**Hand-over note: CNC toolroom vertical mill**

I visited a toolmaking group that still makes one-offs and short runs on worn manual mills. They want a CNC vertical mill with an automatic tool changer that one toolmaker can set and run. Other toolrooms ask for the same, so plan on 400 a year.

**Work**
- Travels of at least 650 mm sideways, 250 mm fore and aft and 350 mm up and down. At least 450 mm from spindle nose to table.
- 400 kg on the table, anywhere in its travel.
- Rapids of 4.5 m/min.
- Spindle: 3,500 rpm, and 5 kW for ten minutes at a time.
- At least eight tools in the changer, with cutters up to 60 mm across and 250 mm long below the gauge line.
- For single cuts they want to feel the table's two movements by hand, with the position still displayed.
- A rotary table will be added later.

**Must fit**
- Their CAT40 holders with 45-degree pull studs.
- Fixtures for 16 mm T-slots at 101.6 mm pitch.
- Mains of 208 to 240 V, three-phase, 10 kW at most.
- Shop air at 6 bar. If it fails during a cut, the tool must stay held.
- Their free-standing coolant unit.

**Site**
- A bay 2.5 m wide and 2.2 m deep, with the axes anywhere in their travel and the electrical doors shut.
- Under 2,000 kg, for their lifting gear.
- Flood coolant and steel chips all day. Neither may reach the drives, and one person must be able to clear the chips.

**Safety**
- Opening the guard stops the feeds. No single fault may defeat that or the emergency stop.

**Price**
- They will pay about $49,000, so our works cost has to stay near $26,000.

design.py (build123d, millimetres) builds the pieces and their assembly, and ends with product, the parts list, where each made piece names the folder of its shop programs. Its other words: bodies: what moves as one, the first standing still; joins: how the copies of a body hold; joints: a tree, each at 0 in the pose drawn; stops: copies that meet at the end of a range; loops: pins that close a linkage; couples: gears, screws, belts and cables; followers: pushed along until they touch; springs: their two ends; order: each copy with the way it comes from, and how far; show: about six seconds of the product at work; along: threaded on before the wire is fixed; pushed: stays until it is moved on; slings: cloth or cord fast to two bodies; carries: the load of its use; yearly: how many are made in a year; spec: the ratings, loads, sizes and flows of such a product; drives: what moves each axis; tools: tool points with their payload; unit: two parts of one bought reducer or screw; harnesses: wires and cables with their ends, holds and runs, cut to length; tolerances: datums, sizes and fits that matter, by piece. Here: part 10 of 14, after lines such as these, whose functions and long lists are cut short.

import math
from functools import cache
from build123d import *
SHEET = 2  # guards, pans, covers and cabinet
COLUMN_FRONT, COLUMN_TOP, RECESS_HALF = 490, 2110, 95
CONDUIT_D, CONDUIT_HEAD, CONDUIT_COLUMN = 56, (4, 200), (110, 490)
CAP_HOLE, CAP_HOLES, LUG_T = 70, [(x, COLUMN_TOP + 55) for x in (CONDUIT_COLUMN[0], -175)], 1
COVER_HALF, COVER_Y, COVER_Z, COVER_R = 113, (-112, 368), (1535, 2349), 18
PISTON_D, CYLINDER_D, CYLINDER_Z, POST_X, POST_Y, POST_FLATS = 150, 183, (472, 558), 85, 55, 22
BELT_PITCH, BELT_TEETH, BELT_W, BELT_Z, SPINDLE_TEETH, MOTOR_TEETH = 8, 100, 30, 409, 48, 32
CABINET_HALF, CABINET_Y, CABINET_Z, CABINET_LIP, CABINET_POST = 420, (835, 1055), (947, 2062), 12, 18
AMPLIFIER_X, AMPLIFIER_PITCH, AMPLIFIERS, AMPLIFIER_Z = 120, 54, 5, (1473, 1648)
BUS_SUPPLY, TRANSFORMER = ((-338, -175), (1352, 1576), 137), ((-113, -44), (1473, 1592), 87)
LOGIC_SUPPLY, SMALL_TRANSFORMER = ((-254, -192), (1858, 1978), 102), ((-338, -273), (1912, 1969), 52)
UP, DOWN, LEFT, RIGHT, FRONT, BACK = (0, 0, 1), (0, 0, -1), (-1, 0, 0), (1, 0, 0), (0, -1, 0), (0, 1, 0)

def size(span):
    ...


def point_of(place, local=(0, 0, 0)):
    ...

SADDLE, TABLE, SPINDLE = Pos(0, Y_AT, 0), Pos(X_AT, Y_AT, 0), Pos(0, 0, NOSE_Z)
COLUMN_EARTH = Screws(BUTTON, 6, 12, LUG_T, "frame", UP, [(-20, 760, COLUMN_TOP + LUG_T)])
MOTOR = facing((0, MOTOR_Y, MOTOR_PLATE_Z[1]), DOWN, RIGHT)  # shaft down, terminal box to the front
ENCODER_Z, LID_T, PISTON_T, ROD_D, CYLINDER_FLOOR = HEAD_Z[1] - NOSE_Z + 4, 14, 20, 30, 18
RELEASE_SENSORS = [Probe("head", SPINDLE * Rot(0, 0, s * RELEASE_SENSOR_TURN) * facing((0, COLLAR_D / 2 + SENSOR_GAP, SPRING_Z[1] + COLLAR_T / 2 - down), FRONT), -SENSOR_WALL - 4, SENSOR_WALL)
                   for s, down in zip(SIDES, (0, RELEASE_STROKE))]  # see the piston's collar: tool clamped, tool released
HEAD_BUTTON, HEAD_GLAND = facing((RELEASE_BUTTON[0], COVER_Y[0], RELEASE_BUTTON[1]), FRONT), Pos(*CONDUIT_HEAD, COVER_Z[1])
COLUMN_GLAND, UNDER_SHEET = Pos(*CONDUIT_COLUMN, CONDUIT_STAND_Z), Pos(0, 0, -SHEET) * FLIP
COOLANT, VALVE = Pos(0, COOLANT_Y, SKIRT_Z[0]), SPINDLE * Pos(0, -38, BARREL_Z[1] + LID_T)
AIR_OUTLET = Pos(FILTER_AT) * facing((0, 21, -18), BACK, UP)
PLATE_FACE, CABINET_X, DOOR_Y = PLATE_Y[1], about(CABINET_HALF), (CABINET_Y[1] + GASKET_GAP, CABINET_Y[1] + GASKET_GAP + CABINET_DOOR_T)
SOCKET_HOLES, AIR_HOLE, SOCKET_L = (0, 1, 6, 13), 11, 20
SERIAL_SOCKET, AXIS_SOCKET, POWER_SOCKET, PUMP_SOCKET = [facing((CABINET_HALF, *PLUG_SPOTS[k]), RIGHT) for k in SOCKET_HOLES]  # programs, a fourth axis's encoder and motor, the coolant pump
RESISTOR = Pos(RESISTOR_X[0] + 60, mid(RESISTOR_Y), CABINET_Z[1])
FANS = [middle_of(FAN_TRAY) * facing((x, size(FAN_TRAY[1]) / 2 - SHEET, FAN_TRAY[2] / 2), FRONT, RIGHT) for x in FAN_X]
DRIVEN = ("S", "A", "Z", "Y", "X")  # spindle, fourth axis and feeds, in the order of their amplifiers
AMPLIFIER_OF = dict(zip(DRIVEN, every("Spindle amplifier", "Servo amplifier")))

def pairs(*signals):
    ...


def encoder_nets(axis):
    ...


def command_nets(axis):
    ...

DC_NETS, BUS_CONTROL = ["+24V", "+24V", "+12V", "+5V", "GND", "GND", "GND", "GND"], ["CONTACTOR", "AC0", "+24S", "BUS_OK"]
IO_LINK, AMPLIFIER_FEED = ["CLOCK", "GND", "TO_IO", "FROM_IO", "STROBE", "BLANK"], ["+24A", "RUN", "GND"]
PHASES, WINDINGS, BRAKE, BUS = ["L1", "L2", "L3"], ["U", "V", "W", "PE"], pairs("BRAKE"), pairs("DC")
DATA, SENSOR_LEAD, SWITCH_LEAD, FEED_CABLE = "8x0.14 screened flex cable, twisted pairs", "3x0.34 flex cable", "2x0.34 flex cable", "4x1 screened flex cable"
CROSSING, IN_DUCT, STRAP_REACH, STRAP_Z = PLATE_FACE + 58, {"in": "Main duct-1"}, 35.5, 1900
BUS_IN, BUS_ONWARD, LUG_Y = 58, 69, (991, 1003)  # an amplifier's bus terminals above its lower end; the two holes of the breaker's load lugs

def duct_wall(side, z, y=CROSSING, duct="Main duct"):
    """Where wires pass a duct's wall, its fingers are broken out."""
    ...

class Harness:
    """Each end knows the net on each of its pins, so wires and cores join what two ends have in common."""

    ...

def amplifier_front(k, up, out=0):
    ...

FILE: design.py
with Harness("DC bus") as h:
    h.end("supply", "Bus supply-1", "ferrule", (-272, 920, BUS_SUPPLY[1][0] - 12), DOWN, BUS, row=LEFT, pitch=12)
    for key, x in (("near", -160), ("far", -75)):
        h.tie(key, (x, PLATE_FACE, 1254), RIGHT, 8)
    h.bus("S", BUS_IN)
    h.wires("6 mm2", "supply", "S", 28)
    h.run("supply", (-255, 890, 1280), "near", "far")
    h.run("far", duct_wall(-1, 1275, 870), (-14, 872, 1300), (-16, 872, 1380), (-18, 872, 1480), duct_wall(1, 1545), (70, 990, 1540), "S", **IN_DUCT)

for k, (before, axis) in enumerate(zip(DRIVEN, DRIVEN[1:])):  # one wire in each terminal
    with Harness(f"{axis} bus link") as h:
        h.bus(before, BUS_ONWARD)
        h.bus(axis, BUS_IN)
        h.wires("6 mm2", before, axis, 4 * (4 - k))
        h.run(before, axis)

with Harness("Amplifier feed") as h:
    h.socket("amplifiers", "IO")
    for k, axis in enumerate(DRIVEN):
        h.end(axis, AMPLIFIER_OF[axis], "pluggable 3.81 3", amplifier_front(k, 125, -4), BACK, AMPLIFIER_FEED, row=DOWN)
        h.wires("AWG20", DRIVEN[k - 1] if k else "amplifiers", axis, 1.5)
        if k:
            h.run(DRIVEN[k - 1], axis, cover="twisted")
    h.run("amplifiers", duct_wall(1, 1222), (20, 900, 1245), (22, 898, 1290), (22, 898, 1560), duct_wall(1, 1595), (80, 995, 1598), "S", **IN_DUCT)

for k, axis in enumerate(DRIVEN):
    with Harness(f"{axis} command") as h:
        h.socket("board", "Processor", f"{axis} command")
        h.end("amplifier", AMPLIFIER_OF[axis], "Micro-Fit 2x4", amplifier_front(k, size(AMPLIFIER_Z), -55), UP, command_nets(axis), row=BACK)
        h.run("board", "amplifier")
        h.cable(DATA, "board", "amplifier", 0.03)

for name, unit, by, at, out, amps, way in (
    ("primary", "Control transformer-1", "JST VH 2", (-60, PLATE_FACE + TRANSFORMER[2], 1582), BACK, 1.5, []),
    ("secondary", "Control transformer-1", "Mini-Fit 2x1", (-97, PLATE_FACE + TRANSFORMER[2], 1582), BACK, 3, []),
    ("small primary", "Contactor transformer-1", "lead", (-305, 880, SMALL_TRANSFORMER[1][0] + 6), DOWN, 0.2, [(-270, 905, 1835)]),
    ("small secondary", "Contactor transformer-1", "lead", (-291, 868, SMALL_TRANSFORMER[1][0] + 6), DOWN, 1.6, [(-255, 862, 1820), (-150, 875, 1812)]),
    ("logic supply", "Logic supply-1", "JST VH 2", (-232, 930, LOGIC_SUPPLY[1][0] + 24), DOWN, 2.2, []),
):
    with Harness(name.capitalize()) as h:
        h.socket("board", "Power", name)
        h.end("unit", unit, by, at, out, h.nets["board"], row=RIGHT)
        h.run("unit", *way, "board")
        h.wires("AWG22 600 V" if "small" in name else "AWG18 600 V", "board", "unit", amps)

with Harness("Logic rails") as h:
    h.socket("dc", "Power")
    h.end("supply", "Logic supply-1", "Mini-Fit 2x4", (-228, 895, LOGIC_SUPPLY[1][0] + 24), DOWN, DC_NETS, row=RIGHT)
    h.tie("tie", (-140, PLATE_FACE, 1840), RIGHT, 8)
    h.run("supply", "tie", (-92, 890, 1825), "dc")
    h.wires("AWG18", "supply", "dc", 3)

with Harness("Processor feed") as h:
    h.socket("processor", "Power")
    h.socket("dc", "Processor")
    h.run("processor", duct_wall(-1, 1760), duct_wall(1, 1750), "dc", cover="ties")
    h.wires("AWG20", "processor", "dc", 1.5)

with Harness("IO feed") as h:
    h.socket("io", "Power")
    h.socket("feed", "IO")
    h.run("io", duct_wall(-1, 1725), (-16, 906, 1670), (-16, 906, 1380), duct_wall(1, 1318), "feed", **IN_DUCT)
    h.wires("AWG20", "io", "feed", 2.3)

with Harness("IO link") as h:
    h.socket("processor", "Processor", "link")
    h.socket("io", "IO", "link")
    h.run("processor", (80, CROSSING, 1770), duct_wall(1, 1765), (2, 908, 1700), (2, 908, 1130), duct_wall(1, 1070), "io", **IN_DUCT)
    h.cable("6x0.14 screened cable", "processor", "io", 0.02)

with Harness("Contactor") as h:
    h.socket("bus supply", "Power")
    h.end("unit", "Bus supply-1", "KK 4", (-230, 920, BUS_SUPPLY[1][1] + 12), UP, BUS_CONTROL, row=RIGHT)
    h.tie("tie", (-150, PLATE_FACE, 1642), RIGHT, 4)
    h.run("bus supply", (-70, 890, 1650), "tie", (-210, 895, 1635), "unit")
    h.wires("AWG22", "bus supply", "unit", 0.5)

with Harness("Fans") as h:
    h.socket("fans", "Power")
    h.tie("board", (-110, PLATE_FACE, 1622), RIGHT, 4)
    h.tie("tray", (110, PLATE_FACE + SHEET, 1388), RIGHT, 4, "Fan tray-1")
    for k, fan in enumerate(FANS, 1):
        h.end(f"fan {k}", f"Fan-{k}", "lead", (fan.position.X + 25, fan.position.Y - 56, fan.position.Z - 25), DOWN, h.nets["fans"], row=RIGHT)
        h.wires("AWG22 600 V", "fans", f"fan {k}", 0.15)
        h.run("tray", f"fan {k}")
    h.run("fans", (-185, 905, 1635), (-150, 870, 1622), "board")
    h.run("board", duct_wall(-1, 1615, 866), (-15, 862, 1595), (-16, 858, 1540), (-10, 856, 1420), duct_wall(1, 1388, 866), "tray", **IN_DUCT)

with Harness("Brake resistor") as h:
    h.end("resistor", "Brake resistor-1", "lead", point_of(RESISTOR, (-20, 0, 7)), LEFT, pairs("CHOPPER"), row=BACK)
    h.end("supply", "Bus supply-1", "ferrule", (-275, 920, BUS_SUPPLY[1][1] + 12), UP, pairs("CHOPPER"), row=RIGHT, pitch=12)
    h.bushing("roof", "Lead bushing", "Cabinet roof", (100, 925, CABINET_Z[1]), UP)
    h.run("resistor", (165, 925, 2069), (125, 925, 2100), "roof", cover="sleeve")
    h.run("roof", (60, 925, 2020), (-18, 895, 1960), (-18, 890, 1690), duct_wall(-1, 1635), (-200, 925, 1640), "supply")
    h.wires("2.5 mm2 silicone", "supply", "resistor", 9)

with Harness("Earth") as h:
    h.tie("tie", (-65, PLATE_FACE, 2030), RIGHT, 10)
    h.end("supply", "Bus supply-1", "ferrule", (-295, 920, BUS_SUPPLY[1][0] - 12), DOWN, ["PE"])
    h.end("column", "Base and column-1", "ring M6", point_of(COLUMN_EARTH.seats[0], (0, 0, -LUG_T)), BACK, ["PE"], row=UP)
    h.earth_stud("cabinet", "Cabinet roof-1", (-70, 960, CABINET_Z[1] - SHEET), DOWN, RIGHT)
    for k, key in enumerate(("supply", "column", "cabinet")):
        h.earth_bar(f"bar {k}", k)
        h.run(f"bar {k}", "tie")
        h.wires("6 mm2", f"bar {k}", key)
    h.run("tie", (-22, 858, 2000), (-20, 856, 1950), (-16, 856, 1320), (-17, 864, 1288), duct_wall(-1, 1280, 868), (-150, 856, 1280), (-270, 865, 1290), "supply", **IN_DUCT)
    h.grommet("Roof entry")
    h.run("tie", "entry", (-40, 850, 2125), "column")
    h.run("tie", (-28, 890, 2035), (-28, 945, 2045), "cabinet")

with Harness("Door earth", "@cabinet door") as h:
    h.earth_stud("wall", "Cabinet-1", (CABINET_HALF - SHEET, 1000, 2000), LEFT, DOWN)
    h.earth_stud("door", "Cabinet door-1", (370, DOOR_Y[1] - SHEET, 2000), FRONT, DOWN)
    h.run("wall", (385, 1035, 1880), "door")
    h.wires("4 mm2 flex", "wall", "door")

with Harness("Fourth axis motor") as h:
    h.end("A motor", "Axis power socket-1", "mould", point_of(POWER_SOCKET, (0, 0, -SOCKET_L)), LEFT, WINDINGS, keyed="power insert")
    h.amplifier("A", FEED_CABLE, "1 mm2", 6)
    h.run("A jacket", (215, 928, 1462), (330, 935, 1462), "A motor")

with Harness("Fourth axis encoder") as h:
    h.socket("board", "Processor", "A encoder")
    h.end("socket", "Axis socket-1", "mould", point_of(AXIS_SOCKET, (0, 0, -SOCKET_L)), LEFT, encoder_nets("A"), keyed="signal insert")
    h.run("board", (180, 925, 1880), (330, 942, 1760), "socket")
    h.cable(DATA, "board", "socket", 0.15)

with Harness("Serial port") as h:
    h.socket("rs232", "Processor")
    h.end("socket", "Serial socket-1", "mould", point_of(SERIAL_SOCKET, (0, 0, -SOCKET_L)), LEFT, h.nets["rs232"])
    h.run("rs232", (290, 925, 1890), "socket")
    h.cable("3x0.25 screened cable", "rs232", "socket", 0.01)

with Harness("Pump outlet") as h:
    h.socket("pump", "Power")
    h.end("socket", "Pump socket-1", "mould", point_of(PUMP_SOCKET, (0, 0, -SOCKET_L)), LEFT, [*h.nets["pump"], "PE"])
    h.earth_stud("floor", "Cabinet floor-1", (300, 1020, CABINET_Z[0] + SHEET), UP, RIGHT)
    h.tie("board", (-150, PLATE_FACE, 1600), RIGHT, 6)
    for key, x in (("duct", 90), ("wall", 230)):
        h.tie(key, (x, 970, CABINET_Z[0] + SHEET), RIGHT, 6, "Cabinet floor-1", UP)
    h.run("pump", (-225, 900, 1635), (-185, 872, 1606), "board", cover="twisted")
    h.run("board", (-115, 872, 1612), duct_wall(-1, 1608, 880), (-8, 915, 1560), (-6, 914, 1030), (-4, 915, 982), (30, 950, 964), "duct", **IN_DUCT)
    h.run("duct", "wall", "socket", cover="twisted")
    h.run("floor", "socket")
    h.wires("AWG16 600 V", "pump", "socket", 2.5)
    h.wires("1.5 mm2", "floor", "socket")

# Out to the machine
with Harness("Head") as h:
    h.socket("head", "IO")
    h.socket("count", "Processor", "S encoder")
    h.end("S motor", "Spindle motor housing-1", "M23 4", point_of(MOTOR, (0, 126, -175)), UP, WINDINGS)
    h.end("encoder", "Encoder head-1", "lead", point_of(SPINDLE, (-20, -68, ENCODER_Z + 7)), LEFT, encoder_nets("S"))
    h.end("valve", "Release valve-1", "M12 4", point_of(VALVE, (-28, 0, 30)), UP, ["+24S", None, None, "VALVE"])
    h.end("button", "Release button-1", "lead", point_of(Pos(0, 0, 7) * HEAD_BUTTON, (0, 0, -20)), UP, ["+24S", "BUTTON"])
    h.end("air in", "Air elbow-2", "fitting", point_of(AIR_OUTLET, (24, 0, 16)), UP)
    h.end("air out", "Release valve-1", "fitting", point_of(VALVE, (19, 0, 24)), UP)
    h.amplifier("S", "4x4 screened flex cable", "4 mm2", 20)
    h.fork("inside", (CONDUIT_HEAD[0], 75, COVER_Z[1] - 155))
    h.fork("gland", point_of(HEAD_GLAND, (0, 0, 20)), by="Conduit gland-1")
    h.fork("stand", point_of(COLUMN_GLAND, (0, 0, 20)), by="Conduit gland-2")
    h.tie("column", (95, 690, COLUMN_TOP), (-0.3, 1, 0), 20, "Base and column-1", UP)
    h.grommet("Roof entry")
    h.fork("cabinet", (16, 890, 1995))
    h.fork("drives", (10, 866, 1550))
    h.run("gland", (4, 205, 2500), (50, 325, 2595), (100, 460, 2490), "stand", cover="conduit 42")
    h.run("stand", (110, 510, 2170), (108, 577, 2152), "column", (35, 850, 2140), "entry", "cabinet", cover="ties")
    h.run("column", (130, 785, 2135), (240, 795, 2130), (330, 808, 1960), (405, 817, 1830), (450, 800, 1750), (452, 705, 1670), "air in")
    h.run("cabinet", duct_wall(1, 1945), "count")
    h.run("cabinet", (12, 864, 1880), "drives", **IN_DUCT)
    h.run("drives", duct_wall(1, 1462, 880), (100, 915, 1448), "S jacket")
    h.run("drives", (10, 862, 1400), (10, 866, 1260), duct_wall(1, 1168, 900), "head", **IN_DUCT)
    h.run("gland", (4, 170, 2285), (4, 105, 2260), "inside", cover="ties")
    h.run("inside", "S motor")
    for key, s, post in (("encoder", -1, "Release post-1"), ("button", 1, "Release post-3")):  # tied clear of the pulley
        h.fork(f"{key} post", point_of(SPINDLE, (s * POST_X, -POST_Y - POST_FLATS / 2 - 3, BELT_Z + 10)), tie=post)
        h.run("inside", (s * 55, -50, 2110), (s * 80, -86, 1990), (s * POST_X, -86, 1870), f"{key} post", key)
    for key, probe in zip(("clamped", "released"), RELEASE_SENSORS):
        h.sensor(key, probe)
        h.run("inside", (math.copysign(102, probe.at.position.X), 125, 1990), key)
        h.cable(SENSOR_LEAD, "head", key, 0.02)
    for key in ("valve", "air out"):
        h.run("inside", key)
    for key in ("valve", "button"):
        h.cable(SWITCH_LEAD, "head", key, 0.13)
    h.cable(DATA, "count", "encoder", 0.15)
    h.cable("black PU hose 8x6", "air in", "air out", d=8)
